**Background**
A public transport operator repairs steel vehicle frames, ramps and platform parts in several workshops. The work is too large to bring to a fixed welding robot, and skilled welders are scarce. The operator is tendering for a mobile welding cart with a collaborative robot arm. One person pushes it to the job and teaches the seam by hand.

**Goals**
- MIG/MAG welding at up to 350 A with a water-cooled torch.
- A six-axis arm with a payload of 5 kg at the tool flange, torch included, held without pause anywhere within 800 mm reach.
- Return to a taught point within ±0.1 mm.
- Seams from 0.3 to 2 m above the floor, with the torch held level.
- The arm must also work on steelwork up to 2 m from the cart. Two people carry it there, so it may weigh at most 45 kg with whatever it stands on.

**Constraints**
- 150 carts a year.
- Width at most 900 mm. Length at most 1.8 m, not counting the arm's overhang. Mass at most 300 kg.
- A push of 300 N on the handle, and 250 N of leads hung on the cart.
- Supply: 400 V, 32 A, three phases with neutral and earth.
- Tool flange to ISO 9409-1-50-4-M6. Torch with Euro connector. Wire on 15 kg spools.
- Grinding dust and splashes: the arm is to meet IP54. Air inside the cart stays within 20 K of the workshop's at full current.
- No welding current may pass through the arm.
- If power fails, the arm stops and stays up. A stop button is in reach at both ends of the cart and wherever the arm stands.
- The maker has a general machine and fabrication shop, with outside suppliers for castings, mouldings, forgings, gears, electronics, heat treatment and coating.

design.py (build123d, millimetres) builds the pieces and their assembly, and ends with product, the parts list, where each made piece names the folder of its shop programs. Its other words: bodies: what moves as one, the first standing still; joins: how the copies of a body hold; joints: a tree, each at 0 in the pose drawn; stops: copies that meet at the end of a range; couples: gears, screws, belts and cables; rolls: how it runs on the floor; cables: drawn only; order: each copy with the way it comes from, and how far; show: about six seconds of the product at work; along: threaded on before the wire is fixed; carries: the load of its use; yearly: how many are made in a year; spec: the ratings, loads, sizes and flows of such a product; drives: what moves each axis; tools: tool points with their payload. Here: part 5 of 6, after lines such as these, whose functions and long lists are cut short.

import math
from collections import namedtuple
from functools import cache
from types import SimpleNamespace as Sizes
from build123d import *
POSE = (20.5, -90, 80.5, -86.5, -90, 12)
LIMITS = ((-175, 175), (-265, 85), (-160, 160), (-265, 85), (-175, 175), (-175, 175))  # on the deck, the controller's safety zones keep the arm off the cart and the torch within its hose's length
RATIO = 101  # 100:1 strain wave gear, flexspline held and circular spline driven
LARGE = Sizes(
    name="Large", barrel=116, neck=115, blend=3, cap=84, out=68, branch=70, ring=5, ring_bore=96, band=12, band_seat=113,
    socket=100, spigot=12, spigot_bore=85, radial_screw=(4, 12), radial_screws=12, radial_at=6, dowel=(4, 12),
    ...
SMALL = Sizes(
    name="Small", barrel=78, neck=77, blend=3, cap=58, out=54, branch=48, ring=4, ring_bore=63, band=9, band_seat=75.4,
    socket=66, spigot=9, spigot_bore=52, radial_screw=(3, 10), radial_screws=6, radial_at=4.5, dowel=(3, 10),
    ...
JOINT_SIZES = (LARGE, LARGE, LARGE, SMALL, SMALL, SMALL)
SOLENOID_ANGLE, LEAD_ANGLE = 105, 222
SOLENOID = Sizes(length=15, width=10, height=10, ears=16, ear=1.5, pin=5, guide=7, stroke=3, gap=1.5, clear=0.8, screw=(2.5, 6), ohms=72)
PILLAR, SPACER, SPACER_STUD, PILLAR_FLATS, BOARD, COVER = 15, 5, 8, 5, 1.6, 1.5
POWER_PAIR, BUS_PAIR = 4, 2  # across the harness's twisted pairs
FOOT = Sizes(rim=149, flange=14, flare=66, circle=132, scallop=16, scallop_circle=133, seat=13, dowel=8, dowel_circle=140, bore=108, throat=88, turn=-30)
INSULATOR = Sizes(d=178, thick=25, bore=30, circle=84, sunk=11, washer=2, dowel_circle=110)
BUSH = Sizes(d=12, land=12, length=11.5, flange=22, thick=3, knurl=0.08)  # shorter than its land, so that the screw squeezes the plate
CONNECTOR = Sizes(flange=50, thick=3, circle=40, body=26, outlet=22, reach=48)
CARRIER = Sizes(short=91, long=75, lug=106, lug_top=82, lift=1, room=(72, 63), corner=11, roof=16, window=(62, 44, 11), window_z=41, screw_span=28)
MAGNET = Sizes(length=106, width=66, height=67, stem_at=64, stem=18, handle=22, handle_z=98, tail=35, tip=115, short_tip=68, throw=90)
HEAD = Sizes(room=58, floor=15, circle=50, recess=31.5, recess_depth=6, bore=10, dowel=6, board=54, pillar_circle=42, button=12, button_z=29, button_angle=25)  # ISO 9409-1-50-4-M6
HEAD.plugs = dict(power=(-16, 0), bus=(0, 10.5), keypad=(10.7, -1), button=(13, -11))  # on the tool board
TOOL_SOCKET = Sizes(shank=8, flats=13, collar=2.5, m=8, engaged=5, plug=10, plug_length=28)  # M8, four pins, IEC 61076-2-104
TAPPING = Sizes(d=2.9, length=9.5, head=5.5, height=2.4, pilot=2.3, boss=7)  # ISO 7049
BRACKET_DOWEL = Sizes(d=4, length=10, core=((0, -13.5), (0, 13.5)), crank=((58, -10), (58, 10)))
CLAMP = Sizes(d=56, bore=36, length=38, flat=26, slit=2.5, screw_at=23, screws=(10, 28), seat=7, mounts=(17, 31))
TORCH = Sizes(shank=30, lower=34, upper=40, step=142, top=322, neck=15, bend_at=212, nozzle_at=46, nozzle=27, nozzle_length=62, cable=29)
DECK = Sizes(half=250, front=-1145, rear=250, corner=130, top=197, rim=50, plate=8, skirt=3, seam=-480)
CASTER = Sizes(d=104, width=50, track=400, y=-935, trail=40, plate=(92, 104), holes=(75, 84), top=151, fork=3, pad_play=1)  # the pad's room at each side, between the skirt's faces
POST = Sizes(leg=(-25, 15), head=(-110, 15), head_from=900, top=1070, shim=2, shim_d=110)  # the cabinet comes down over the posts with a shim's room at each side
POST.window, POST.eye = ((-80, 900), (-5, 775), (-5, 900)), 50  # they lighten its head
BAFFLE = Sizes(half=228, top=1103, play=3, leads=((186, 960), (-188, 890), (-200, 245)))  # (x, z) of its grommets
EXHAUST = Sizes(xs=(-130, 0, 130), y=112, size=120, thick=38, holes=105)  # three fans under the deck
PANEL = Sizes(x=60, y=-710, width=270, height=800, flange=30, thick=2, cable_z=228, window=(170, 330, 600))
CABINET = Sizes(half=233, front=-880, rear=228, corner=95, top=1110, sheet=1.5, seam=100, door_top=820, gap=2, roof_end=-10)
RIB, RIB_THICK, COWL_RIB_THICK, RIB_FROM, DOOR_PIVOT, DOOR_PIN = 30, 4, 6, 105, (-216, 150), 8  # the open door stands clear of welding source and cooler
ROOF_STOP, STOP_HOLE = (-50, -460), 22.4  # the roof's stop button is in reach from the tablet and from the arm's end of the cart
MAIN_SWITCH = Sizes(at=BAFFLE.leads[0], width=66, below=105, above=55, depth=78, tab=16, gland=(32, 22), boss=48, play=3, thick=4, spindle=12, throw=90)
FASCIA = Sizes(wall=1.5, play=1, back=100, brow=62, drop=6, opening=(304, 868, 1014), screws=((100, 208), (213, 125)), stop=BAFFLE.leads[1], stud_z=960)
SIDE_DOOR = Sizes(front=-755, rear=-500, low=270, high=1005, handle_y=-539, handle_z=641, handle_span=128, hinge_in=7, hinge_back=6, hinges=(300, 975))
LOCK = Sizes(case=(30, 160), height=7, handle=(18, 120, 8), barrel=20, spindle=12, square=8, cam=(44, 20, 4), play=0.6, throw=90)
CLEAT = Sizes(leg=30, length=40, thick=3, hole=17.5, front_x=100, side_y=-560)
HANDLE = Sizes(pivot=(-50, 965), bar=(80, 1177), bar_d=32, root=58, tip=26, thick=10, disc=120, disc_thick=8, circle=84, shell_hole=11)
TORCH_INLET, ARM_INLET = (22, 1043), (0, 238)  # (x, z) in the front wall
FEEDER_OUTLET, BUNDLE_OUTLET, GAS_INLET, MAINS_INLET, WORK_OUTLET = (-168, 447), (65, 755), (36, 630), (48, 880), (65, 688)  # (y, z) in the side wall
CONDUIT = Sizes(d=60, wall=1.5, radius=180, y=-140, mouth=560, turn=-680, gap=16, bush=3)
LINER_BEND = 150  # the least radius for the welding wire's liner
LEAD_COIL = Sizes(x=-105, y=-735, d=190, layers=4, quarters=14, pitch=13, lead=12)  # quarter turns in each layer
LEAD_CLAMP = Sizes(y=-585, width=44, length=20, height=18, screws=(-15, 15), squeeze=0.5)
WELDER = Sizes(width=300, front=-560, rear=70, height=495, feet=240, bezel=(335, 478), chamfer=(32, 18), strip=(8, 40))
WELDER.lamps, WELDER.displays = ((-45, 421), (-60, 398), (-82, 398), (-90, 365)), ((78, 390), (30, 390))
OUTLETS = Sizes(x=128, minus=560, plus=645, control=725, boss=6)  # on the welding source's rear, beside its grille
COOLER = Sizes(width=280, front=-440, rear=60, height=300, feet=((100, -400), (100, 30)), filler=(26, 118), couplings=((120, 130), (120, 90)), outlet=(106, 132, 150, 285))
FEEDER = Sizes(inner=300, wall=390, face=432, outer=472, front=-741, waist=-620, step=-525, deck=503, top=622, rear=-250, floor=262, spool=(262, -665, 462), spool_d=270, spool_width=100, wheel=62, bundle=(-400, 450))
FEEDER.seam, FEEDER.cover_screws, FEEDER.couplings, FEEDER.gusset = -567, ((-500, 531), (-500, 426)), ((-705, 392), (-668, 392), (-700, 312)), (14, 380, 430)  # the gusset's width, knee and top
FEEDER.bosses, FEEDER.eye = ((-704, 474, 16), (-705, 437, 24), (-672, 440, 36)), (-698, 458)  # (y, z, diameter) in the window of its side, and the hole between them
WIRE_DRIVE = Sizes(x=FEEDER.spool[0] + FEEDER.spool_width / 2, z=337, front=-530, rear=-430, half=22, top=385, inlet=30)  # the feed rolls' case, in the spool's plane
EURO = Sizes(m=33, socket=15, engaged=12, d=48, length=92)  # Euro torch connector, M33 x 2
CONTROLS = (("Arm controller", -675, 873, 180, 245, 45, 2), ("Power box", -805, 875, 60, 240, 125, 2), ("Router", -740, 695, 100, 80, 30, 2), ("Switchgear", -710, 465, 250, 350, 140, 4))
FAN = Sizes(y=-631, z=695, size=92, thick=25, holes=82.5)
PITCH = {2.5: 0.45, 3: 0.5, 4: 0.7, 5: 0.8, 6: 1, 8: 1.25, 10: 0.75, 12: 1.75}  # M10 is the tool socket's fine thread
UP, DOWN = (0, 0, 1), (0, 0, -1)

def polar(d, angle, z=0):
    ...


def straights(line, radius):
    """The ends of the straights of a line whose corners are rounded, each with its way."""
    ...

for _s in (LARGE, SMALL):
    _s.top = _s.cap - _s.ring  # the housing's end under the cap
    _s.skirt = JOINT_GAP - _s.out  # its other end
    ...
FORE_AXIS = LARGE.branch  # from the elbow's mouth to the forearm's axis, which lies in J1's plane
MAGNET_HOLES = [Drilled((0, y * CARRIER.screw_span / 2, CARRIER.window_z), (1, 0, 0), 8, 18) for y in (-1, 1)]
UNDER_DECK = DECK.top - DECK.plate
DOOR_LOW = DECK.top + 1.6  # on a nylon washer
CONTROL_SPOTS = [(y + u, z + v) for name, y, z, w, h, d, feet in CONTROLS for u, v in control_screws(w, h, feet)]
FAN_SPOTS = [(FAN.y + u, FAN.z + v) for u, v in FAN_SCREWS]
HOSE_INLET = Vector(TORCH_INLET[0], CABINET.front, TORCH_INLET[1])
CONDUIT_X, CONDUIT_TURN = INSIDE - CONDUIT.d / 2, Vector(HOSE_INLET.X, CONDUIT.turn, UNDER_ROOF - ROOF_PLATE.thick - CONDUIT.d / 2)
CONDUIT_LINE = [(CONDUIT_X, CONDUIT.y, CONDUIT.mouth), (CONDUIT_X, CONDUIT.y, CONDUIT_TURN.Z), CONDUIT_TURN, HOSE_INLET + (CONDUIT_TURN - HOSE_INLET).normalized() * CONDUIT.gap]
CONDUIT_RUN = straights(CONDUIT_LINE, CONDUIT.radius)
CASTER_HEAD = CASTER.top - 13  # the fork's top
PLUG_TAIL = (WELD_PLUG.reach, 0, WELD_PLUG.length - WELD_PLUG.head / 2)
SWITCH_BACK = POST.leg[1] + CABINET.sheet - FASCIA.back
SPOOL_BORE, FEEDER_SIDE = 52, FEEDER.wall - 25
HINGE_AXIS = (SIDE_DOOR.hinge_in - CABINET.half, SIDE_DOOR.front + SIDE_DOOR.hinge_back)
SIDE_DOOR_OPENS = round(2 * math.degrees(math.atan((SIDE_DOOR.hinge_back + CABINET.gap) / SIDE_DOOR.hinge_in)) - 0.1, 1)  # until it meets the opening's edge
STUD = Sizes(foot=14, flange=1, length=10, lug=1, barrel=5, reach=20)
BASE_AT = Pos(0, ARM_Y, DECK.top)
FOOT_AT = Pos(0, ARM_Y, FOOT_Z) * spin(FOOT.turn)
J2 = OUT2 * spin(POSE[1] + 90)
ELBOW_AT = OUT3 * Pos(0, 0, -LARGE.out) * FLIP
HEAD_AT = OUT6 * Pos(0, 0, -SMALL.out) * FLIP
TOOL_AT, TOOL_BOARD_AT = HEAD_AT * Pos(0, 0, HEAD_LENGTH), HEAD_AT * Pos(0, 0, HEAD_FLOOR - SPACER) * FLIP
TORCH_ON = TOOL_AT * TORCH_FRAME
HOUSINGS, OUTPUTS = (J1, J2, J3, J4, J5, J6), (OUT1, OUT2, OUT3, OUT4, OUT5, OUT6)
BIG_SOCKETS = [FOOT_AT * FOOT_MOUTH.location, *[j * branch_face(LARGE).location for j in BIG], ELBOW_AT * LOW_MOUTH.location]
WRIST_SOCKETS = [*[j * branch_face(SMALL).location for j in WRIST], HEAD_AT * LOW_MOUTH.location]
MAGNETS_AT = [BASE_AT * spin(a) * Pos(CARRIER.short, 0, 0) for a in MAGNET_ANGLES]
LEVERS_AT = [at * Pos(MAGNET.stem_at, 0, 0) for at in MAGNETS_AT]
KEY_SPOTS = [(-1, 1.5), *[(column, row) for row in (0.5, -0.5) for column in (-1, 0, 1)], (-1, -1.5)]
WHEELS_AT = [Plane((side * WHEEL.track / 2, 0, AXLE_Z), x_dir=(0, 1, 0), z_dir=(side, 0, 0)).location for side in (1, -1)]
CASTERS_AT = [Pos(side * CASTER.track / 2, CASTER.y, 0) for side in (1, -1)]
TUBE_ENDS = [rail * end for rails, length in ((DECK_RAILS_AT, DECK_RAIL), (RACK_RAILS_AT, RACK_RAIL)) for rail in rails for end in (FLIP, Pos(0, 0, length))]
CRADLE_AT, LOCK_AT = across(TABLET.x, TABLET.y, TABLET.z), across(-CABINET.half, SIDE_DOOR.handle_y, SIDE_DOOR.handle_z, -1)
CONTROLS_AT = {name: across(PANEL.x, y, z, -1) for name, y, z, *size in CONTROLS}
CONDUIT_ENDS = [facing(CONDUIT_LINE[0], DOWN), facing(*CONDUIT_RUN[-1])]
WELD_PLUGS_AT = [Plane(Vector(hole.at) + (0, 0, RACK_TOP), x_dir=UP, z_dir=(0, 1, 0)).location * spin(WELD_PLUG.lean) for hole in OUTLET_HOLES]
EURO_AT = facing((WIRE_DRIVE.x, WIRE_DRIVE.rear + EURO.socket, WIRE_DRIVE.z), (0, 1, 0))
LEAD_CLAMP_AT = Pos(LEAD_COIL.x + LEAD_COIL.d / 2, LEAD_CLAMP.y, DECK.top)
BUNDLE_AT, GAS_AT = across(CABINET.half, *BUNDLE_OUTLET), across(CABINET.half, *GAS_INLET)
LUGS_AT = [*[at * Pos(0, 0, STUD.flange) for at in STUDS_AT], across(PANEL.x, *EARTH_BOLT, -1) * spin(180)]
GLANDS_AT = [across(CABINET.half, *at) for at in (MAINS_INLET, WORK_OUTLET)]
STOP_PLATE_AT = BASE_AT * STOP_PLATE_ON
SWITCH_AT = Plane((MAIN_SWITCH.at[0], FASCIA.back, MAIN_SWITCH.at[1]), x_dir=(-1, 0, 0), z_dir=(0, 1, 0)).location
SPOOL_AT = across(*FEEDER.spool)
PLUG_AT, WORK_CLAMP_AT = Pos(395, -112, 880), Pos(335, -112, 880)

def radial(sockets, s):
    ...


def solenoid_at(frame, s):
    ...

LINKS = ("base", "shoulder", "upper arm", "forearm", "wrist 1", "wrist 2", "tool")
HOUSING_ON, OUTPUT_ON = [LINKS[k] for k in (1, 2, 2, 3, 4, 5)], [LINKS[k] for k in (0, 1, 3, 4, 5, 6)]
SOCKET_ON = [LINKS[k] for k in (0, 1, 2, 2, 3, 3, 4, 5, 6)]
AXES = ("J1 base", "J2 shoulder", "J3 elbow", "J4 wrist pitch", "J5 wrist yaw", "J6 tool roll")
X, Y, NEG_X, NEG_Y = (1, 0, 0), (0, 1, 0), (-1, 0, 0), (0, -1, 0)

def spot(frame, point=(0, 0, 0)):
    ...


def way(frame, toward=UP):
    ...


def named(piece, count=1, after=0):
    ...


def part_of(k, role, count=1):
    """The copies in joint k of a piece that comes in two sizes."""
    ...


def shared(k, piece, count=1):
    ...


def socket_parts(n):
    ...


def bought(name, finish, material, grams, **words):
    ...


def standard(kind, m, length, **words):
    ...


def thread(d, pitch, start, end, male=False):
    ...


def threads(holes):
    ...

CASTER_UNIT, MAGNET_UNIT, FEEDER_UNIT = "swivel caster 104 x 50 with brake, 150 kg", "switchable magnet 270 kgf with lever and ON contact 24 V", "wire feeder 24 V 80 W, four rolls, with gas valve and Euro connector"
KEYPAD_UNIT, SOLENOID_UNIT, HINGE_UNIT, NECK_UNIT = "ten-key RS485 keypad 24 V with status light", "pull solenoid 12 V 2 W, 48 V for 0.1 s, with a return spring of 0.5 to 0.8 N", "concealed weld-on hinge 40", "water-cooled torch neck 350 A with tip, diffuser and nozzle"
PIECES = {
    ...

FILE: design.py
    "Spool nut": bought("spool hub nut with friction brake", "grey plastic", "PA6", 45, threads=[thread(40, 3, (0, 0, 0), (0, 0, -12))]),
    "Magnet": bought(MAGNET_UNIT, "#48484a paint", "steel", 3200, threads=threads(MAGNET_HOLES)),
    "Magnet lever": bought(MAGNET_UNIT, "#38383a paint", "aluminium", 170), "Short magnet lever": bought(MAGNET_UNIT, "#38383a paint", "aluminium", 135),
    "Base connector": bought("keyed circular socket for 48 V 25 A, CAN and stop loop, with 7.5 m of moulded-on lead", "#3a3a3c plastic", "PA6-GF30", 120),
    "Brake solenoid": bought(SOLENOID_UNIT, "zinc steel", "steel", 9), "Brake pin": bought(SOLENOID_UNIT, "steel", "steel", 2),
    "Pillar": bought(f"hex pillar M3 x {PILLAR}, male and female", "brass", "brass", 3, threads=[thread(3, 0.5, (0, 0, 0), (0, 0, -5), True), thread(3, 0.5, (0, 0, PILLAR), (0, 0, PILLAR - 5))]),
    "Spacer": bought(f"hex pillar M3 x {SPACER}, male and female", "brass", "brass", 1, threads=[thread(3, 0.5, (0, 0, 0), (0, 0, -SPACER_STUD), True), thread(3, 0.5, (0, 0, SPACER), (0, 0, SPACER - 4))]),
    "Drag button": bought("flush push button 12 mm, 24 V", "stainless steel", "stainless steel 304", 4),
    "Tool socket": bought(
        "sealed M8 four-pin panel socket 24 V 4 A with O-ring and pigtail", "nickel", "brass", 7,
        threads=[thread(HEAD.bore, PITCH[HEAD.bore], (0, 0, 0), (0, 0, -TOOL_SOCKET.shank), True), thread(TOOL_SOCKET.m, 1, (0, 0, HEAD.recess_depth), (0, 0, 0))],
    ),
    "Tool plug": bought("M8 four-pin plug 24 V 4 A with 0.15 m of lead", "black plastic", "PA6", 6, threads=[thread(TOOL_SOCKET.m, 1, (0, 0, 0), (0, 0, -TOOL_SOCKET.engaged), True)]),
    "Keypad screw": {"bought": f"TAPPING {TAPPING.d}x{TAPPING.length}", "finish": "blackened steel"},
    "Keypad": bought(KEYPAD_UNIT, "#151516 plastic", "ABS", 30), "Key": bought(KEYPAD_UNIT, "#c8c8c8 plastic", "ABS", 0.2),
    "Start key": bought(KEYPAD_UNIT, "#e0731d plastic", "ABS", 0.5), "Stop key": bought(KEYPAD_UNIT, "#c0281e plastic", "ABS", 0.5), "Status light": bought(KEYPAD_UNIT, "white plastic", "PC", 0.1),
    "Torch body": bought("robot MIG/MAG torch body 350 A with keyed shank and 2.7 m hose", "#222224 plastic", "PA6-GF30", 750, threads=[thread(12, 1, (0, 0, CLAMP.length), (0, 0, CLAMP.length - 14))]),

    "Torch neck": bought(NECK_UNIT, "copper", "copper", 260, threads=[thread(12, 1, (0, 0, CLAMP.length), (0, 0, CLAMP.length - 12), True)]), "Nozzle": bought(NECK_UNIT, "#8a6358 paint", "copper", 110),
    "Door pin": {"bought": f"ISO2338 {DOOR_PIN}x12"}, "Foot dowel": bought(f"half-length grooved pin {FOOT.dowel} x 24", "blackened steel", "steel", 9), "Tool dowel": {"bought": f"ISO2338 {HEAD.dowel}x12"},
    "Earth nut": {"bought": "ISO4032 M6"}, "Door washer": {"bought": "NYLON M8"}, "Wall nut": {"bought": "CLINCH M5"}, "Panel nut": {"bought": "CLINCH M4"}, "Bracket nut": {"bought": "CLINCH M4"},
    "Switch nut": {"bought": "CLINCH M4"}, "Bracket dowel": {"bought": f"ISO2338 {BRACKET_DOWEL.d}x{BRACKET_DOWEL.length}"},
    "Foot bush": bought(f"knurled flanged threaded bush M8, {BUSH.d} x {BUSH.length}", "zinc steel", "steel", 14, threads=[thread(8, 1.25, (0, 0, -BUSH.length), (0, 0, BUSH.thick))]),
    # The screws of the arm, the wheels, the casters, the rear door's pivots and the lock's cam are set with medium thread locker.
    **{name: standard(*size) for name, size in {
        "Caster bolt": ("ISO4017", 8, 12), "Welder screw": ("ISO4762", 6, 12), "Cooler screw": ("ISO4762", 6, 16), "Control screw": ("ISO4762", 4, 8), "Cabinet screw": ("ISO4762", 5, 16),
        "Lock screw": ("ISO7380", 4, 6), "Cam screw": ("ISO7380", 5, 8), "Feeder screw": ("ISO7380", 3, 6), "Catch screw": ("ISO4762", 5, 20), "Fascia screw": ("ISO7380", 4, 6), "Handle screw": ("ISO10642", 8, 30), "Bracket screw": ("ISO7380", 5, 10),
        "Fan screw": ("ISO4762", 4, 30), "Cradle screw": ("ISO10642", 4, 20), "Magnet screw": ("ISO4762", 8, 35), "Insulator screw": ("ISO4762", 8, 30), "Foot screw": ("ISO4762", 8, 25),
        "Solenoid screw": ("ISO4762", *SOLENOID.screw), "Board screw": ("ISO7380", 3, 5), "Tool screw": ("ISO4762", 6, 16), "Plate screw": ("ISO10642", 5, 20),
        "Crank screw": ("ISO10642", 6, 16), "Clamp screw": ("ISO10642", 5, 30), "Pinch screw": ("ISO4762", 4, 20), "Earth bolt": ("ISO4017", 6, 10), "Connector screw": ("ISO4762", 4, 10),
        "Exhaust screw": ("ISO4762", 4, 45), "Switch screw": ("ISO7380", 4, 8), "Stop plate screw": ("ISO7380", 4, 8), "Cowl screw": ("ISO4762", 5, 10), "Lead clamp screw": ("ISO4762", 4, 25),
    }.items()},
}

# ---------------------------------------------------------------- bodies, joins and joints
KEYS = ["Keypad-1", *named("Key", len(KEY_SPOTS)), "Start key-1", "Stop key-1", "Status light-1"]
LEVERS = ("Magnet lever-1", "Short magnet lever-1", "Magnet lever-2")
BODIES = {body: [] for body in ("cart", *LINKS)}
BODIES["base"] += [
    "Magnet carrier-1", *named("Magnet", 3), *named("Magnet screw", 6), "Base connector-1", *named("Connector screw", 2), "Insulating plate-1", *named("Insulator washer", 6), *named("Insulator screw", 6),
    *named("Foot bush", 4), *named("Foot dowel", 4), "Foot-1", *named("Foot screw", 4), "Stop plate-1", *named("Stop plate screw", 2), "Stop button-3", "Stop button nut-3",
]
BODIES["upper arm"] += ["Upper arm tube-1", *named("Arm fitting", 2)]
BODIES["forearm"] += ["Elbow-1", "Forearm tube-1", "Wrist fitting-1"]
BODIES["tool"] += [
    "Tool head-1", "Tool board-1", *shared(6, "Spacer", 3), *shared(6, "Board screw", 3), "Drag button-1", "Tool dowel-1", "Grip core-1", *named("Tool screw", 4), "Grip shell-1", *KEYS,
    "Torch plate-1", *named("Plate screw", 4), "Torch crank-1", *named("Crank screw", 2), "Torch clamp-1", *named("Clamp screw", 2), *named("Pinch screw", 2),
    "Tool socket-1", "Tool plug-1", *named("Keypad screw", 2), *named("Bracket dowel", 4), "Torch sleeve-1", "Torch body-1", "Torch neck-1", "Nozzle-1",
]
EARTHING = [[f"Earth {part}-{k}" for part in ("stud", "lug", "nut")] for k in (1, 2, 3, 4)]
BODIES.update({
    "rear door": ["Rear door-1", *named("Door rib", 2), "Window-1", *EARTHING[2]], "lock": ["Lock handle-1", "Lock cam-1", "Cam screw-1"],
    "side door": ["Side door-1", "Door strip-2", *named("Hinge flap", 2), "Door lock-1", *named("Lock screw", 2), *named("Filter mat", 2), *EARTHING[1]], "main switch": ["Main switch handle-1"],
    "spool": ["Wire spool-1"], "mains plug": ["Mains plug-1"], "work clamp": ["Work clamp-1"], **{f"lever {k + 1}": [name] for k, name in enumerate(LEVERS)},
    **{f"{body} {k}": [f"{piece}-{k}"] for body, piece in (("wheel", "Rear wheel"), ("caster", "Caster fork"), ("caster wheel", "Caster wheel")) for k in (1, 2)},
})
WELDS = [
    *[("Deck plate-1", name) for name in ("Floor pan-1", "Nose skirt-1", "Tail skirt-1", *named("Deck rail", 2), *named("Axle bracket", 2), *named("Rack leg", 4), *named("Side post", 2), "Electrical plate-1", "Baffle-1", "Door pin-1")],
    *[(f"{a}-{i}", f"{b}-{k}") for a, i, b in (("Caster pad", 1, "Deck rail"), ("Axle", 1, "Axle bracket"), ("Cross tube", 1, "Side post"), ("Baffle", 1, "Side post"), ("Rear door", 1, "Door rib"), ("Push bar", 1, "Handle arm"), ("Upper arm tube", 1, "Arm fitting"), ("Cabinet shell", 1, "Hinge leaf"), ("Side door", 1, "Hinge flap")) for k in (1, 2)],
    *[(f"Rack rail-{k // 2 + 1}", f"Rack leg-{k + 1}") for k in range(4)], *[(f"Rack stringer-{i}", f"Rack rail-{k}") for i in (1, 2) for k in (1, 2)],
    ("Feeder shelf-1", "Nose skirt-1"), ("Feeder shelf-1", "Tail skirt-1"), ("Feeder shelf-1", "Shelf guard-1"), ("Nose skirt-1", "Tail skirt-1"),
    *[("Cabinet shell-1", name) for name in ("Roof-1", "Roof plate-1", "Hose conduit-1", "Door strip-1", *named("Cleat", 4), *named("Cowl ledge", 2))],
    ("Roof-1", "Roof plate-1"), ("Roof plate-1", "Hose conduit-1"), ("Door strip-1", "Earth stud-1"), ("Cowl-1", "Cowl rib-1"),
    *zip(named("Cleat", 4), named("Weld nut", 4)), ("Rear door-1", "Earth stud-3"), ("Side door-1", "Earth stud-2"), ("Side door-1", "Door strip-2"),
    ("Fascia panel-1", "Fascia hood-1"), ("Fascia panel-1", "Fascia lining-1"), ("Fascia panel-1", "Earth stud-4"),
    ("Pivot disc-1", "Hanger tube-1"), ("Hanger tube-1", "Hanger disc-1"), ("Elbow-1", "Forearm tube-1"), ("Forearm tube-1", "Wrist fitting-1"),
]  # MAG on the chassis, TIG on sheet and aluminium
PANEL_NUTS = named("Panel nut", len(CONTROL_SPOTS + FAN_SPOTS))
JOINS = [
    *[[a, b, "weld"] for a, b in WELDS],
    *[[a, b, "press"] for a, b in (
        ("Tool dowel-1", "Tool head-1"), *[(name, "Electrical plate-1") for name in PANEL_NUTS], *[(name, "Tablet bracket-1") for name in named("Bracket nut", 4)],
        *[(cap, (named("Deck rail", 2) + named("Rack rail", 2))[k // 2]) for k, cap in enumerate(named("Tube cap", 8))],
        *[(name, "Cabinet shell-1") for name in named("Wall nut", 3)], *[(name, "Insulating plate-1") for name in named("Foot bush", 4) + named("Foot dowel", 4)],
        *zip(named("Base peg", 4), ["Deck plate-1"] * 2 + ["Roof plate-1"] * 2), *[(name, "Hose conduit-1") for name in named("Conduit bush", 2)], *[(name, "Baffle-1") for name in named("Switch nut", 2)],
        *zip(named("Bracket dowel", 4), ["Grip core-1"] * 2 + ["Torch plate-1"] * 2),
        *zip(named("Large socket dowel", 5) + named("Small socket dowel", 4), ["Foot-1", *named("Large housing", 3), "Elbow-1", *named("Small housing", 3), "Tool head-1"]),
    )],
    *[[name, "Cabinet shell-1", "snap"] for name in ("Grommet-1", "Brush grommet-1", "Lead grommet-3")], *[[name, "Baffle-1", "snap"] for name in named("Lead grommet", 2)],
    ["Panel grommet-1", "Electrical plate-1", "snap"], ["Tablet-1", "Tablet cradle-1", "snap"],
    ["Window-1", "Rear door-1", "glue"], ["Drag button-1", "Tool head-1", "glue"], ["Pivot cap-1", "Pivot disc-2", "glue"],
    *[[name, "Side door-1", "glue"] for name in named("Filter mat", 2)], *[[name, "Cabinet shell-1", "magnet"] for name in ("Side filter-1", "Feeder side filter-1")],
    *[[name, "Feeder shelf-1", "rests"] for name in named("Feeder wheel", 4)],  # parked in the shelf's slots; on the floor they turn on their axles
    ["Torch clamp-1", "Torch sleeve-1", "clamp"], ["Torch sleeve-1", "Torch body-1", "clamp"],
]
JOINTS = [{"name": "base lift", "type": "slide", "on": "cart", "moves": "base", "at": spot(BASE_AT), "axis": list(UP), "range": [0, 30], "loose": True, "holds_by": ["Magnet-2", "Deck plate-1"]}]
COUPLES, DRIVES, STOPS = [], [], []


def hinge(name, on, moves, at, axis, **words):
    return {"name": name, "type": "hinge", "on": on, "moves": moves, "at": list(at), "axis": list(axis), **words}


for k, (s, frame, axis) in enumerate(zip(JOINT_SIZES, HOUSINGS, AXES)):
    one, motor, brake, star = lambda role: part_of(k, role)[0], f"J{k + 1} rotor", f"J{k + 1} brake", f"J{k + 1} star"
    BODIES[HOUSING_ON[k]] += [
        *map(one, ("housing", "lip seal", "stator", "wave spring", "end shield", "lead bush", "flexspline", "encoder reader", "encoder bridge", "tube outer ring", "drive board", "cover seal", "cover", "cap ring")),
        *part_of(k, "outer ring", 2), *part_of(k, "shield screw", 3), *part_of(k, "reducer screw", s.reducer_screws), *part_of(k, "cap screw", 3),
        *shared(k, "Brake solenoid"), *shared(k, "Solenoid screw", 2), *shared(k, "Pillar", 3), *shared(k, "Spacer", 3), *shared(k, "Board screw", 3),
    ]
    BODIES[OUTPUT_ON[k]] += [*map(one, ("circular spline", "output flange", "output tube", "nose seal", "O-ring", "output encoder ring", "tube inner ring")), *part_of(k, "flange screw", s.flange_screws)]
    BODIES[motor] = [*map(one, ("rotor shaft", "rotor", "wave generator", "circlip", "motor encoder ring")), *part_of(k, "inner ring", 2), *part_of(k, "clutch spring", 2), *part_of(k, "clutch washer", 2)]
    BODIES[brake], BODIES[star] = shared(k, "Brake pin"), [one("brake star"), *part_of(k, "brake lining", 2)]
    JOINS += [[one(a), one(b), "glue"] for a, b in (
        ("stator", "housing"), ("rotor", "rotor shaft"), ("motor encoder ring", "rotor shaft"), ("output tube", "output flange"), ("output encoder ring", "output tube"),
        ("tube outer ring", "encoder bridge"),
    )]  # retaining compound
    JOINS += [[part_of(k, "outer ring", 2)[1], one("end shield"), "glue"], *[[lining, one("brake star"), "glue"] for lining in part_of(k, "brake lining", 2)], [one("wave generator"), one("rotor shaft"), "press"]]
    JOINS += [[one("lip seal"), one("housing"), "press"], [one("lead bush"), one("end shield"), "press"], *[[ring, one("rotor shaft"), "press"] for ring in part_of(k, "inner ring", 2)]]
    JOINS += [[one("nose seal"), one("output flange"), "press"], [one("tube inner ring"), one("output tube"), "press"], [one("circlip"), one("rotor shaft"), "snap"]]
    pair = [*shared(k, "Brake pin"), *shared(k, "Brake solenoid")]  # the coil holds the pin back as drawn; without current its spring drives it between the star's spokes
    JOINTS += [
        hinge(axis, LINKS[k], LINKS[k + 1], spot(frame), way(frame, UP if k < 3 else DOWN), range=[limit - POSE[k] for limit in LIMITS[k]]),
        hinge(motor, HOUSING_ON[k], motor, spot(frame), way(frame)),
        hinge(star, motor, star, spot(frame, (0, 0, s.star_from)), way(frame), holds_by=[part_of(k, "clutch washer", 2)[0], part_of(k, "brake lining", 2)[0]]),
        {"name": brake, "type": "slide", "on": HOUSING_ON[k], "moves": brake, "at": spot(solenoid_at(frame, s)[0], (0, 0, SOLENOID.height / 2)), "axis": way(solenoid_at(frame, s)[0], NEG_X), "range": [0, SOLENOID.stroke], "holds_by": pair},
    ]
    STOPS += [{"joint": brake, "at": at, "between": pair} for at in (0, SOLENOID.stroke)]
    COUPLES.append({"follows": motor, "drive": axis, "ratio": RATIO if k == 2 else -RATIO, "between": [one("wave generator"), one("flexspline" if k < 2 else "circular spline")], "unit": True})
    DRIVES.append({"joint": axis, "by": [one("stator"), one("rotor")], "rated": s.rated, "peak": s.peak, "speed": 180, "brake": True})
for n, link in enumerate(SOCKET_ON):
    BODIES[link] += [*socket_parts(n)[0], *socket_parts(n)[1:]]
for k in (1, 2):
    JOINTS += [
        hinge(f"wheel {k}", "cart", f"wheel {k}", spot(WHEELS_AT[k - 1]), X), hinge(f"caster {k}", "cart", f"caster {k}", spot(CASTERS_AT[k - 1], (0, 0, CASTER_HEAD)), UP),
        hinge(f"caster wheel {k}", f"caster {k}", f"caster wheel {k}", spot(CASTERS_AT[k - 1], (0, -CASTER.trail, CASTER.d / 2)), X),
    ]
for k, name in enumerate(LEVERS):
    JOINTS.append(hinge(f"lever {k + 1}", "base", f"lever {k + 1}", spot(LEVERS_AT[k], (0, 0, MAGNET.height)), DOWN, range=[0, MAGNET.throw], holds_by=[name, f"Magnet-{k + 1}"]))
    STOPS += [{"joint": f"lever {k + 1}", "at": at, "between": [name, f"Magnet-{k + 1}"]} for at in (0, MAGNET.throw)]
JOINTS += [
    hinge("spool", "cart", "spool", spot(SPOOL_AT), X),
    *[hinge(body, "cart", body, spot(place), X, slack=True) for body, place in (("mains plug", PLUG_AT), ("work clamp", WORK_CLAMP_AT))],  # they dangle on their cables, free in every way
    hinge("rear door", "cart", "rear door", (*DOOR_PIVOT, DOOR_LOW), UP, range=[0, 90]),
    hinge("side door", "cart", "side door", (*HINGE_AXIS, SIDE_DOOR.hinges[0]), UP, range=[0, SIDE_DOOR_OPENS], after={"lock": LOCK.throw}),
    hinge("lock", "side door", "lock", spot(LOCK_AT), X, range=[0, LOCK.throw], holds_by=["Lock handle-1", "Door lock-1"]),
    hinge("main switch", "cart", "main switch", spot(SWITCH_AT), NEG_Y, range=[0, MAIN_SWITCH.throw], holds_by=["Main switch handle-1", "Main switch-1"]),
]
STOPS += [
    {"joint": "rear door", "at": 0, "between": ["Door rib-1", "Door catch-1"]}, {"joint": "rear door", "at": 90, "between": ["Door rib-1", "Door pin-1"]},
    {"joint": "side door", "at": 0, "between": ["Side door-1", "Door strip-1"]}, {"joint": "side door", "at": SIDE_DOOR_OPENS, "between": ["Side door-1", "Cabinet shell-1"]},
    *[{"joint": "lock", "at": at, "between": ["Lock handle-1", "Door lock-1"]} for at in (0, LOCK.throw)],
    *[{"joint": "main switch", "at": at, "between": ["Main switch handle-1", "Main switch-1"]} for at in (0, MAIN_SWITCH.throw)],
]


# ---------------------------------------------------------------- order of assembly
def put(names, toward=None, travel=0, frame=Location()):
    step = {"put": [names] if isinstance(names, str) else list(names)}
    return {**step, "from": way(frame, toward), "travel": travel} if toward else step


def led(names, *moves):
    """Straight moves from its place outward."""
    return {**put(names), "path": [list(move) for move in moves]}


def aside(name, steps, toward, travel, frame=Location()):
    return [{"group": name, "steps": steps}, put("@" + name, toward, travel, frame)]


def each(names, places, travel):
    return [put(name, UP, travel, at) for name, at in zip(names, places)]


def earthing_steps(k, toward=X):
    return [put(name, toward, 12) for name in EARTHING[k]]


def bulkhead_steps(name, places):
    return [*each(named(name, len(places)), places, 15), *[put(nut_name, DOWN, 12, at) for nut_name, at in zip(named(f"{name} nut", len(places)), places)]]


def module_steps(k, toward):
    s, frame = JOINT_SIZES[k], HOUSINGS[k]
    rear = lambda names, travel=s.cap: put(names, UP, travel, frame)
    front = lambda names, travel=s.out: put(names, DOWN, travel, frame)
    inner, outer, of = part_of(k, "inner ring", 2), part_of(k, "outer ring", 2), lambda role, count=1: part_of(k, role, count)
    shaft = [put(of("rotor shaft")), rear(of("rotor")), front([inner[0], outer[0]]), rear([inner[1], outer[1]])]
    output = [put(of("output flange")), rear(of("nose seal"), 10), rear(of("output tube"), 15), front(of("O-ring"), 25)]
    washers, linings = of("clutch washer", 2), of("brake lining", 2)
    star = [put(of("brake star")), front(linings[0], 5), rear(linings[1], 5)]
    steps = [
        put(of("housing")), front(of("lip seal")), rear(of("stator"), s.cap + 20), *aside(f"J{k + 1} rotor", shaft, UP, s.cap + s.out, frame), rear(of("wave spring")), rear(of("end shield")), rear(of("shield screw", 3)), rear(of("lead bush")),
        front(of("flexspline") + of("circular spline") + of("wave generator")), front(of("reducer screw", s.reducer_screws)), *aside(f"J{k + 1} output", output, DOWN, s.cap + s.out, frame), front(of("flange screw", s.flange_screws), 35),
        *map(rear, of("clutch spring", 2)), rear(washers[0]), *aside(f"J{k + 1} star", star, UP, s.cap, frame), rear(washers[1]), rear(of("circlip")),
        rear(shared(k, "Brake solenoid") + shared(k, "Brake pin")), rear(shared(k, "Solenoid screw", 2)), rear(of("motor encoder ring")), rear(of("output encoder ring")),
        rear(shared(k, "Pillar", 3)), rear(of("encoder reader")), rear(of("tube inner ring") + of("tube outer ring")), rear(of("encoder bridge")),
        rear(shared(k, "Spacer", 3)), rear(of("drive board")), rear(shared(k, "Board screw", 3)),
    ]
    return aside(f"J{k + 1}", steps, toward, 20, frame)


def cap_steps(k):
    """The caps close last, when the harness is threaded and plugged onto the boards under them."""
    return [put(part_of(k, role, count), UP, 15, HOUSINGS[k]) for role, count in (("cover seal", 1), ("cover", 1), ("cap ring", 1), ("cap screw", 3))]


def socket_steps(n):
    screws, pin, cover = socket_parts(n)
    mouth, s = (BIG_SOCKETS + WRIST_SOCKETS)[n], LARGE if n < 5 else SMALL
    return [put(pin, X, 14, mouth), *each(screws, radial([mouth], s), 14), {"put": [cover], "in_place": "threaded"}]  # the band is stretched over the arm and rolled onto its seat


CHASSIS_STEPS = [
    put("Deck plate-1"), put("Floor pan-1", DOWN, 10), put(named("Deck rail", 2), DOWN, 40), put("Caster pad-1", DOWN, 20), put(named("Axle bracket", 2), DOWN, 70), put("Axle-1", X, 620),
    put("Nose skirt-1", DOWN, 60), put("Tail skirt-1", UP, 60), put("Feeder shelf-1", X, 20), put("Shelf guard-1", X, 20),
    put(named("Rack leg", 4), UP, 20), put(named("Rack rail", 2), UP, 20), put(named("Rack stringer", 2), UP, 40), put(named("Side post", 2), UP, 20), put("Baffle-1", UP, 920), put("Cross tube-1", UP, 40),
    put("Electrical plate-1", UP, 20), put(named("Switch nut", 2), NEG_Y, 10), put("Lead clamp-1", UP, 20), put(named("Lead clamp screw", 2), UP, 30),
    put([*named("Base peg", 2), "Door pin-1"], UP, 15), put(PANEL_NUTS, X, 40), put("Panel grommet-1", X, 40), put(named("Lead grommet", 2), NEG_Y, 10),
    put(named("Exhaust fan", 3), DOWN, 50), put(named("Exhaust screw", 6), DOWN, 50),
    *each(named("Tube cap", 8), TUBE_ENDS, 15), put("Rear wheel-1", X, 50), put("Rear wheel-2", NEG_X, 50), *each(named("Wheel washer", 2), WHEELS_AT, 20), *each(named("Wheel screw", 2), WHEELS_AT, 30),
    *[put([f"Caster {part}-{k}" for part in ("plate", "fork", "wheel")], DOWN, 20) for k in (1, 2)],
    *[led(shared(k, "Caster bolt", 2), (0, 0, -14), (15 if k % 2 else -15, 0, 0), (0, 0, -CASTER.top)) for k in range(4)],
    put([f"{name}-1" for name in (*CONTROLS_AT, "Fan")], NEG_X, 20), put(named("Control screw", len(CONTROL_SPOTS)) + named("Fan screw", 2), NEG_X, 160),
    put("Earth bolt-1", X, 40), put("Earth lug-5", NEG_X, 20), put("Earth nut-5", NEG_X, 20),
]
CABINET_STEPS = [
    put("Door catch-1", UP, 15), put(named("Catch screw", 2), UP, 25),
    *aside("cabinet", [
        put("Cabinet shell-1"), put("Hose conduit-1", UP, 560), put("Roof plate-1", UP, 20), put("Roof-1", UP, 10), put(named("Cowl ledge", 2), Y, 90),
        *[step for k in range(1, 5) for step in aside(f"cleat {k}", [put(f"Cleat-{k}"), put(f"Weld nut-{k}", UP, 40)], DOWN, 40)],
        put("Side door-1", NEG_X, 10), put(named("Door strip", 2), X, 40), *[led([f"Hinge leaf-{k}", f"Hinge flap-{k}"], (70, 0, 0), (0, 0, -SIDE_DOOR.high)) for k in (1, 2)],
        *earthing_steps(0), *earthing_steps(1), put(named("Wall nut", 3), NEG_X, 10), put(named("Filter mat", 2), X, 15),
        put("Stop button-2", UP, 50), put("Stop button nut-2", DOWN, 50), put("Lead grommet-3", NEG_Y, 10), put(named("Base peg", 2, 2), UP, 15), *each(named("Conduit bush", 2), CONDUIT_ENDS, 40),
        put(["Door lock-1", "Lock handle-1"], NEG_X, 15), put(named("Lock screw", 2), X, 15), put("Lock cam-1", X, 15), put("Cam screw-1", X, 15),
        put("Grommet-1", NEG_Y, 10), put("Brush grommet-1", X, 10), put("Feeder side filter-1", X, 10), *bulkhead_steps("Gland", GLANDS_AT), *bulkhead_steps("Bundle gland", [BUNDLE_AT]), *bulkhead_steps("Gas coupling", [GAS_AT]),
    ], UP, 900),
    put(named("Cabinet screw", 4), DOWN, 50), put(named("Post shim", 2), Y, 210), led("Side filter-1", (120, 0, 0), (0, 720, 0)),
    put(["Main switch-1", "Main switch handle-1"], Y, 120), put(named("Switch screw", 2), Y, 100),
    put("Welding source-1", Y, 670), led(named("Welder screw", 4), (0, 0, -45), (0, 760, 0)), put("Water cooler-1", Y, 700), put(named("Cooler screw", 4), DOWN, 50), put(named("Welding plug", 2), Y, 50),
    *aside("cowl", [
        put("Cowl-1"), put("Cowl rib-1", DOWN, 10),
        *aside("fascia", [
            put("Fascia panel-1"), put("Fascia lining-1", Y, 140), put("Fascia hood-1", UP, 20), *earthing_steps(3, NEG_Y),
            led("Stop button-1", (0, 48, 0), (60, 30, 0), (0, 0, 200)), put("Stop button nut-1", NEG_Y, 45),
        ], UP, 300),
        put(named("Fascia screw", 2), UP, 300), *[led(f"Fascia screw-{k}", (0, 0, 20), (side * 100, 50, 0), (0, 0, 280)) for k, side in ((3, 1), (4, -1))],
    ], Y, 130),
    led(named("Cowl washer", 4), (0, 0, -15), (0, 120, 0)), led(named("Cowl screw", 4), (0, 0, -15), (0, 120, 0)), put("Door washer-1", UP, 10),
    *aside("rear door", [put("Rear door-1"), put("Door rib-1", DOWN, 10), put("Door rib-2", UP, 10), *earthing_steps(2), put("Window-1", NEG_Y, 20)], Y, 160),
    put("Pivot screw-1", DOWN, 60), put("Pivot screw-2", UP, 300),
    *aside("handle", [put("Push bar-1"), put("Handle arm-1", X, 10), put("Handle arm-2", NEG_X, 10)], UP, 220),
    *aside("hanger", [put("Pivot disc-1"), put("Hanger tube-1", X, 10), put("Hanger disc-1", X, 10)], X, 20), put("Pivot disc-2", NEG_X, 20),
    put(named("Handle screw", 3), X, 35), put(named("Handle screw", 3, 3), NEG_X, 35), put("Pivot cap-1", NEG_X, 10),
    *aside("tablet bracket", [put("Tablet bracket-1"), put(named("Bracket nut", 4), NEG_X, 40)], X, 20), put(named("Bracket screw", 3), X, 15), put("Tablet cradle-1", X, 20), put(named("Cradle screw", 4), X, 35), put("Tablet-1", UP, 190),
    *aside("feeder", [put(["Wire feeder-1", "Feeder panel-1", *named("Feeder wheel", 4)]), put(named("Feeder screw", 2), NEG_Y, 10), put("Wire spool-1", NEG_X, 130), put("Spool nut-1", NEG_X, 20)], UP, 210),
    put("Euro plug-1", Y, 20), put(["Mains plug-1", "Work clamp-1"], DOWN, 20),
]
# The upper arm, J2 and J1 are joined on the bench, where a straight driver reaches all round their sockets.
UPPER_ARM_STEPS = [*module_steps(1, UP), *aside("upper arm", [put("Upper arm tube-1"), put("Arm fitting-1", NEG_X, 15, J2), put("Arm fitting-2", X, 15, J2)], X, 20, J2), *socket_steps(2)]
ARM_STEPS = [
    put("Magnet carrier-1"), *[put([f"Magnet-{k + 1}", LEVERS[k]], X, 20, MAGNETS_AT[k]) for k in range(3)], *[put(shared(k, "Magnet screw", 2), NEG_X, 40, MAGNETS_AT[k]) for k in range(3)],
    put("Base connector-1", DOWN, 110), put(named("Connector screw", 2), DOWN, 110),
    *aside("base stop", [put("Stop plate-1"), put("Stop button-3", UP, 50, STOP_PLATE_AT), put("Stop button nut-3", DOWN, 50, STOP_PLATE_AT)], UP, 50, STOP_PLATE_AT), put(named("Stop plate screw", 2), UP, 15, STOP_PLATE_AT),
    *aside("insulator", [put("Insulating plate-1"), put(named("Foot bush", 4), DOWN, 30), put(named("Foot dowel", 2), UP, 20), put(named("Foot dowel", 2, 2), DOWN, 20)], UP, 20), put(named("Insulator washer", 6), UP, 15), put(named("Insulator screw", 6), UP, 40),
    put("Foot-1", UP, 20), put(named("Foot screw", 4), UP, 80),
    *aside("J1 to upper arm", [*module_steps(0, UP), *aside("J2 and upper arm", UPPER_ARM_STEPS, UP, 20, J2), *socket_steps(1)], UP, 20), *socket_steps(0), *module_steps(2, NEG_X), *socket_steps(3),
    *aside("forearm", [put("Elbow-1"), put("Forearm tube-1", X, 15, ELBOW_AT), put("Wrist fitting-1", X, 15, ELBOW_AT)], UP, 20, ELBOW_AT), *socket_steps(4),
    *[step for k in (3, 4, 5) for step in module_steps(k, NEG_X) + socket_steps(k + 2)],
    *aside("tool head", [
        put("Tool head-1"), put("Tool dowel-1", UP, 15, HEAD_AT), put("Tool socket-1", UP, 25, HEAD_AT), put("Drag button-1", polar(2, HEAD.button_angle), 12, HEAD_AT),
        put(shared(6, "Spacer", 3), DOWN, 45, HEAD_AT), put("Tool board-1", DOWN, 35, HEAD_AT), put(shared(6, "Board screw", 3), DOWN, 35, HEAD_AT),
    ], UP, 20, HEAD_AT), *socket_steps(8), *[step for k in range(6) for step in cap_steps(k)],
    put("Tool plug-1", UP, 15, TOOL_AT), put("Grip core-1", UP, 40, TOOL_AT), put(named("Tool screw", 4), UP, 20, TOOL_AT), put("Grip shell-1", UP, 130, TOOL_AT),
    put(KEYS, X, 20, TOOL_AT), put(named("Keypad screw", 2), X, 25, TOOL_AT),
    put(named("Bracket dowel", 2), UP, 10, TOOL_AT), put("Torch plate-1", UP, 10, TOOL_AT), put(named("Plate screw", 4), UP, 25, TOOL_AT), put(named("Bracket dowel", 2, 2), UP, 10, TOOL_AT),
    *aside("torch bracket", [put("Torch crank-1"), put("Torch clamp-1", X, 10, TORCH_ON), put(named("Clamp screw", 2), NEG_X, 35, TORCH_ON)], UP, 10, TOOL_AT), put(named("Crank screw", 2), UP, 20, TOOL_AT),
    put("Torch sleeve-1", DOWN, 45, TORCH_ON), put("Torch body-1", DOWN, 45, TORCH_ON), put(named("Pinch screw", 2), Y, 35, TORCH_ON), put(["Torch neck-1", "Nozzle-1"], UP, 20, TORCH_ON),
]


# ---------------------------------------------------------------- cables
PLUG_HEIGHT = 3.5  # of the leads over a board, where they enter its plugs


def stops(body, frame, *points):
    return [[body, spot(frame, at), way(frame, toward)] for at, toward in points]


def on_cart(*points):
    return stops("cart", Location(), *points)


def backward(run):
    return [[body, at, [-v for v in toward]] for body, at, toward in run[::-1]]


def cable(d, finish, *runs):
    return {"d": d, "finish": finish, "through": [stop for run in runs for stop in run]}


def plug_of(s, name):
    return (*s.plugs[name], s.board_top + PLUG_HEIGHT)


def out_of_branch(k, y, pair):
    """From its plug on the drive board, down through the board's notch and past the stator's sleeve, to the socket."""
    s = JOINT_SIZES[k]
    plug, notch = plug_of(s, f"branch_{pair}"), s.board / 2 - 3
    aside = (y - plug[1]) / (notch - plug[0])
    return stops(
        HOUSING_ON[k], HOUSINGS[k], (plug, X), ((notch - 3.5, y - 1.5 * aside, s.board_top + 2), (1, aside, -0.7)), ((notch + 0.7, y, s.board_top - 9), DOWN), ((notch + 0.7, y, s.shield_top + 2), DOWN),
        ((s.sleeve / 2 + POWER_PAIR / 2 + 1, y, s.shoulder), (0.6, 0, -1)), ((s.branch + 2, y, 0), X),
    )


def tube_run(k, y, pair, mouth=False):
    """Through the output tube, where it twists, to its plug on the drive board."""
    s = JOINT_SIZES[k]
    x, across_board, z = plug = plug_of(s, f"tube_{pair}")
    toward, bend = X if x > 0 else NEG_X, min(3 * POWER_PAIR, abs(x) - 2)
    start = stops(OUTPUT_ON[k], OUTPUTS[k], ((0, y, 2 - s.out), UP)) * mouth
    return start + stops(HOUSING_ON[k], HOUSINGS[k], ((0, y, z - bend), UP), ((math.copysign(bend, x), across_board, z), toward), (plug, toward))


def tool_plug(name):
    return (*HEAD.plugs[name], BOARD + PLUG_HEIGHT)


def harness(pair, d, finish, y, into_tool_board):
    """y: how far the pair runs beside the joints' axes."""
    tube, branch = lambda k, side, mouth=False: tube_run(k, side * y, pair, mouth), lambda k, side: out_of_branch(k, side * y, pair)
    base = stops("base", FOOT_AT, ((0, y, -INSULATOR.thick), UP))
    elbow = stops("forearm", ELBOW_AT, ((0, -y, 15), UP), ((55, -y, FORE_AXIS), X))
    head = stops("tool", TOOL_BOARD_AT, ((0, y, BOARD + PLUG_HEIGHT + 3 * POWER_PAIR), DOWN), (tool_plug(pair), into_tool_board))
    return [cable(d, finish, *runs) for runs in (
        (base, tube(0, 1, True)), (branch(0, 1), tube(1, -1)), (branch(1, 1), backward(branch(2, -1))), (backward(tube(2, 1, True)), elbow, backward(branch(3, 1))),
        *[(backward(tube(k, -1)), backward(branch(k + 1, 1))) for k in (3, 4)], (backward(tube(5, 1, True)), head),
    )]


def joint_leads(k):
    """Motor, encoder reader and brake, each up through a notch of the drive board and over to its plug."""
    s = JOINT_SIZES[k]
    lead = lambda d, finish, *points: cable(d, finish, stops(HOUSING_ON[k], HOUSINGS[k], *points))
    notch = lambda angle, inset, under: (polar(s.board - 2 * inset, angle, s.board_top - under), UP)
    return [
        lead(s.motor_lead, "black rubber", (polar(s.lead_circle, LEAD_ANGLE, s.stator_to), UP), (polar(s.lead_circle, LEAD_ANGLE, s.shield_top + 2), UP), notch(LEAD_ANGLE, 2, 6),
             (polar(s.board - 24, LEAD_ANGLE + 2, s.board_top + PLUG_HEIGHT + 0.5), polar(-2, LEAD_ANGLE - 15)), (plug_of(s, "motor"), X)),
        lead(1.5, "white plastic", (polar(s.motor_ring - 3, SOLENOID_ANGLE, s.bridge + 1), polar(2, SOLENOID_ANGLE)), notch(SOLENOID_ANGLE + 2, 3.5, 1), (plug_of(s, "encoders"), NEG_X)),
        *[
            lead(1.2, "yellow plastic", (polar(2 * s.solenoid + SOLENOID.length + 8, SOLENOID_ANGLE + side, s.shield_top + SOLENOID.height), UP), notch(SOLENOID_ANGLE + side, 1.2, 1), (plug_of(s, "brake"), X))
            for side in (-1.5, 1.5)
        ],
    ]


def coil(turns, end=None):
    """Turns over the hanger, each (x, top, front, bottom, rear); they run forward over the top."""
    points = []
    for (x, top, front, bottom, rear), ahead in zip(turns, [*turns[1:], turns[-1]]):
        belly, drift = bottom + (rear - front) / 2, ahead[0] - x
        points += [
            ((x, HANDLE.pivot[0], top), NEG_Y), ((x, front + 14, top - 130), (0, -0.2, -1)), ((x, front, belly), DOWN),
            ((x, (front + rear) / 2, bottom), Y), ((x + drift / 3, rear, belly), UP), ((x + drift * 2 / 3, rear - 12, top - 130), (0, -0.2, 1)),
        ]
    return on_cart(*points[:end])


def hanging(body, place):
    return stops(body, place, ((0, 0, 0), DOWN))


def wiring(d, *points, finish="grey plastic"):
    return cable(d, finish, on_cart(*points))


def earth_wire(body, lug, *points):
    return cable(4, EARTH_WIRE, on_cart(*points), stops(body, LUGS_AT[lug], ((STUD.reach, 0, STUD.barrel / 2), NEG_X)))


def welding_lead(k):
    return stops("cart", WELD_PLUGS_AT[k], (PLUG_TAIL, X))


def lead_turn(k):
    """The k-th quarter turn of the arm's lead: its layers wind inward and outward by turns."""
    c = LEAD_COIL
    layer = min(k // c.quarters, c.layers - 1)
    inward = abs((k + c.quarters) % (2 * c.quarters) - c.quarters) * c.pitch / 4
    return Vector(c.x, c.y, DECK.top + c.lead / 2 + layer * c.pitch) + polar(c.d - 2 * inward, -90 * k), polar(2, -90 - 90 * k)


def bundle_core(d, finish, angle, run):
    """One of the lines that the bundle's sleeve gathers at its gland."""
    return cable(d, finish, run, stops("cart", BUNDLE_AT, (polar(BUNDLE - d, angle, -10), UP)))


def face_of(name, y, z):
    """A spot on the front of a unit on the electrical plate."""
    return (PANEL.x - next(row[5] for row in CONTROLS if row[0] == name), y, z)


def ends_of(name):
    z, height = next((row[2], row[4]) for row in CONTROLS if row[0] == name)
    return Sizes(low=z - height / 2, top=z + height / 2)


BUNDLE_TURNS = ((312, 1048, -214, 580, 108), (282, 1040, -236, 574, 104), (268, 1001, -215, 590, 100))
WORK_TURNS = ((385, 1020, -162, 638, 30), (360, 1022, -174, 638, 20), (336, 1012, -190, 636, 10), (340, 996, -150, 660, 0))
MAINS_TURNS = ((468, 996, -154, 634, 30), (441, 996, -146, 642, 8), (412, 1016, -156, 608, 40), (400, 996, -150, 660, 0))
BUNDLE, FEED_X, EARTH_WIRE, LOW_LEADS = 30, 205, "#7fb03a plastic", BAFFLE.leads[2]
CONTROLLER, POWER_BOX, ROUTER, SWITCHGEAR = [ends_of(row[0]) for row in CONTROLS]

# Beyond its clamp the arm's lead lies on the deck in loose turns, which are drawn out through their grommet when the arm leaves the cart.
LEAD_TURNS = [lead_turn(k) for k in range(LEAD_COIL.layers * LEAD_COIL.quarters + 1)]
# From the conduit's mouth the hose swings through the brush grommet into line with the feed rolls.
HOSE_TO_FEEDER = straights([CONDUIT_LINE[0], (CONDUIT_X, CONDUIT.y, 485), (WIRE_DRIVE.x, -243, WIRE_DRIVE.z), spot(EURO_AT, (0, 0, EURO.length - EURO.engaged))], LINER_BEND)
TORCH_CABLE = cable(
    TORCH.cable, "#2b2b2d rubber", stops("tool", TORCH_ON, ((0, 0, -TORCH.top), DOWN)),
    stops("tool", Location(), ((306, -1727, 1096), (-0.15, 0.55, 0.8)), ((276, -1635, 1131), (-0.3, 1, 0.03)), ((250, -1520, 1119), (-0.15, 0.85, -0.5))),
    stops("wrist 1", Location(), ((207, -1474, 1052), (-0.7, 0.4, -0.6))),
    stops("forearm", Location(), ((138, -1395, 1021), (-0.5, 0.85, -0.15)), ((77, -1247, 994), (-0.35, 0.93, -0.08)), ((14, -1050, 997), (-0.1, 1, 0.15))),
    backward(on_cart(*CONDUIT_RUN[1:-1], (HOSE_INLET, CONDUIT_RUN[-1][1]))), on_cart(*HOSE_TO_FEEDER),
)
WIRE_GUIDE = (WIRE_DRIVE.x, WIRE_DRIVE.front - WIRE_DRIVE.inlet, WIRE_DRIVE.z)
SERVICE_CABLES = [
    wiring(1.2, ((WIRE_DRIVE.x, FEEDER.spool[1], WIRE_DRIVE.z), Y), (WIRE_GUIDE, Y), finish="zinc steel"),  # welding wire
    cable(
        BUNDLE, "#2b2b2d rubber", on_cart(((CABINET.half - 10, *BUNDLE_OUTLET), X), ((CABINET.half + 24, *BUNDLE_OUTLET), X), ((348, 62, 845), UP)), coil(BUNDLE_TURNS, -3),
        on_cart(((264, -200, 622), (0, 0.1, -1)), ((262, -225, 520), (0, -0.7, -0.7)), ((275, -335, 458), (0.4, -1, -0.2)), ((FEEDER_SIDE, *FEEDER.bundle), X)),
    ),
    cable(
        20, "#4c4c4e rubber", welding_lead(0), on_cart(((CABINET.half - 10, *WORK_OUTLET), X), ((CABINET.half + 60, *WORK_OUTLET), X), ((385, 36, 800), UP)),
        coil(WORK_TURNS, -5), hanging("work clamp", WORK_CLAMP_AT),
    ),
    cable(
        20, "#4c4c4e rubber", on_cart(((MAIN_SWITCH.at[0] + MAIN_SWITCH.width / 2, *MAINS_INLET), X), ((CABINET.half + 24, *MAINS_INLET), X), ((305, 5, 820), (0.2, -0.6, -1))),
        on_cart(((365, -55, 695), (1, -0.4, -0.8)), ((455, -45, 665), (0.6, 0.8, 0)), ((474, 24, 750), UP), ((470, 16, 866), (0, -0.2, 1))),
        coil(MAINS_TURNS, -5), hanging("mains plug", PLUG_AT),
    ),
]
BUNDLE_CORES = [
    bundle_core(16, "#2b2b2d rubber", -45, welding_lead(1)),  # welding plus
    bundle_core(6, "grey plastic", 135, on_cart(((OUTLETS.x, WELDER.rear + OUTLETS.boss, OUTLETS.control), Y), ((160, 98, 750), (1, -0.3, 0.5)))),  # feeder control
    bundle_core(8, "black rubber", 180, on_cart(((CABINET.half - 10, *GAS_INLET), NEG_X), ((172, GAS_INLET[0], 690), UP))),  # shielding gas
    *[
        bundle_core(8, f"{colour} plastic", angle, on_cart(((x, COOLER.rear + 26, DECK.top + z), Y), ((x, y, 400), UP), ((x + 10, y, 690), (0.2, 0, 1)), (over, (0.7, -0.7, 0.1))))
        for (x, z), colour, angle, y, over in zip(COOLER.couplings, ("blue", "red"), (45, 90), (135, 148), ((180, 100, 760), (176, 100, 772)))
    ],  # water
]
CABINET_WIRES = [
    wiring(
        20, (spot(SWITCH_AT, (0, 0, SWITCH_BACK - MAIN_SWITCH.gland[1])), NEG_Y), ((MAIN_SWITCH.at[0], -68, 895), DOWN), ((MAIN_SWITCH.at[0], -68, 290), DOWN), ((FEED_X, -150, DECK.top + 10), NEG_Y),
        ((FEED_X, -400, DECK.top + 10), NEG_Y), ((FEED_X, CLEAT.side_y, PANEL.cable_z), NEG_Y), ((PANEL.x, PANEL.y, PANEL.cable_z), NEG_X), ((PANEL.x - 62, PANEL.y, SWITCHGEAR.low), UP), finish="#4c4c4e rubber",
    ),  # main switch to switchgear
    wiring(14, ((-55, -620, SWITCHGEAR.top), UP), ((-55, -620, 810), UP), ((-55, WELDER.front, 870), Y)),  # switchgear to welding source
    wiring(9, ((40, -585, 482), Y), ((40, COOLER.front, 482), Y)),  # to the cooler
    wiring(8, ((20, -800, SWITCHGEAR.top), UP), ((20, -800, POWER_BOX.low), UP)),  # 230 V to the power box
    wiring(8, ((-20, -800, POWER_BOX.low), DOWN), ((-20, -800, SWITCHGEAR.top), DOWN), finish="red plastic"),  # 48 V back to the contactor
    wiring(10, ((22, -683, SWITCHGEAR.top), UP), ((22, -683, CONTROLLER.low), UP), finish="red plastic"),  # switched 48 V and stop chain to the controller
    wiring(6, ((-15, -775, 800), Y), (face_of("Arm controller", -745, 800), X), finish="red plastic"),  # unswitched 48 V for the logic supply
    wiring(5, ((45, -730, CONTROLLER.low), DOWN), ((45, -730, ROUTER.top), DOWN), finish="blue plastic"),  # router
    wiring(3, ((47, FAN.y, CONTROLLER.low), DOWN), ((47, FAN.y, FAN.z + FAN.size / 2), DOWN), finish="black plastic"),  # fan
    wiring(6, ((38, -585, 900), Y), ((38, WELDER.front, 900), Y), finish="blue plastic"),  # welder fieldbus
    wiring(
        6, ((FASCIA.stop[0], FASCIA.back - 45, FASCIA.stop[1]), NEG_Y), ((FASCIA.stop[0], POST.leg[1], FASCIA.stop[1] - 3), NEG_Y), ((FASCIA.stop[0], -270, 760), NEG_Y),
        ((FASCIA.stop[0], WELDER.front, 800), NEG_Y), ((-60, -660, SWITCHGEAR.top), DOWN), finish="yellow plastic",
    ),  # stop button in the fascia; its sag lets the cowl come off
    wiring(
        6, ((*ROOF_STOP, CABINET.top - 45), DOWN), ((ROOF_STOP[0], ROOF_STOP[1] - 25, CABINET.top - 68), NEG_Y), ((ROOF_STOP[0], -600, CABINET.top - 68), NEG_Y), ((ROOF_STOP[0], -700, 940), DOWN),
        ((ROOF_STOP[0], -700, SWITCHGEAR.top), DOWN), finish="yellow plastic",
    ),  # and on the roof
    wiring(
        3, (face_of("Arm controller", -645, 830), NEG_X), ((-110, -660, 720), DOWN), ((-120, -600, 330), (-0.2, 0.2, -1)), ((LOW_LEADS[0] + 3, -530, LOW_LEADS[1]), Y), ((LOW_LEADS[0] + 3, 60, LOW_LEADS[1]), Y),
        ((EXHAUST.xs[0] - 45, EXHAUST.y, UNDER_DECK), DOWN), finish="black plastic",
    ),  # exhaust fans
    *[wiring(3, *[((x, EXHAUST.y, UNDER_DECK - EXHAUST.thick / 2), X) for x in (a + EXHAUST.size / 2, b - EXHAUST.size / 2)], finish="black plastic") for a, b in zip(EXHAUST.xs, EXHAUST.xs[1:])],
    earth_wire("cart", 4, ((40, -765, SWITCHGEAR.low), DOWN)),  # chassis
    earth_wire("cart", 0, ((-60, -640, SWITCHGEAR.low), DOWN), ((-130, -620, 268), (-1, 0.4, 0)), ((-212, -530, 268), (-0.4, 1, 0))),  # shell
    earth_wire("side door", 1, ((-60, -795, SWITCHGEAR.low), DOWN), ((-100, -795, 265), NEG_X), ((-170, -765, 440), UP)),
    earth_wire(
        "rear door", 2, ((-60, -660, SWITCHGEAR.low), DOWN), ((-160, -630, 255), (-1, 0.5, -0.1)), ((LOW_LEADS[0] - 5, -570, LOW_LEADS[1]), Y), ((LOW_LEADS[0] - 5, 45, LOW_LEADS[1]), Y),
        ((-170, 85, 270), (0.5, 0.6, 0.6)), ((-152, 135, 340), UP), ((-190, 130, 385), NEG_X),
    ),
    earth_wire(
        "cart", 3, ((-70, -675, SWITCHGEAR.top), UP), ((FASCIA.stop[0] - 8, WELDER.front, 810), Y), ((FASCIA.stop[0] - 8, -270, 770), Y), ((FASCIA.stop[0], POST.leg[1], FASCIA.stop[1] + 6), Y),
        ((FASCIA.stop[0], 38, 925), UP), ((FASCIA.stop[0], 68, 1015), Y),
    ),  # fascia
    cable(
        LEAD_COIL.lead, "black rubber", on_cart((face_of("Arm controller", -615, 830), NEG_X), ((-28, -605, 785), (0, 0.3, -1)), ((-20, -572, 620), DOWN), ((-10, -525, 250), DOWN)),
        stops("cart", LEAD_CLAMP_AT, *[((0, side * LEAD_CLAMP.length / 2, LEAD_COIL.lead / 2), NEG_Y) for side in (1, -1)]), on_cart(*LEAD_TURNS, ((ARM_INLET[0], CABINET.front, ARM_INLET[1]), NEG_Y)),
        stops("base", BASE_AT, ((0, CONNECTOR.reach, CARRIER.window_z), NEG_Y)),
    ),  # arm
]
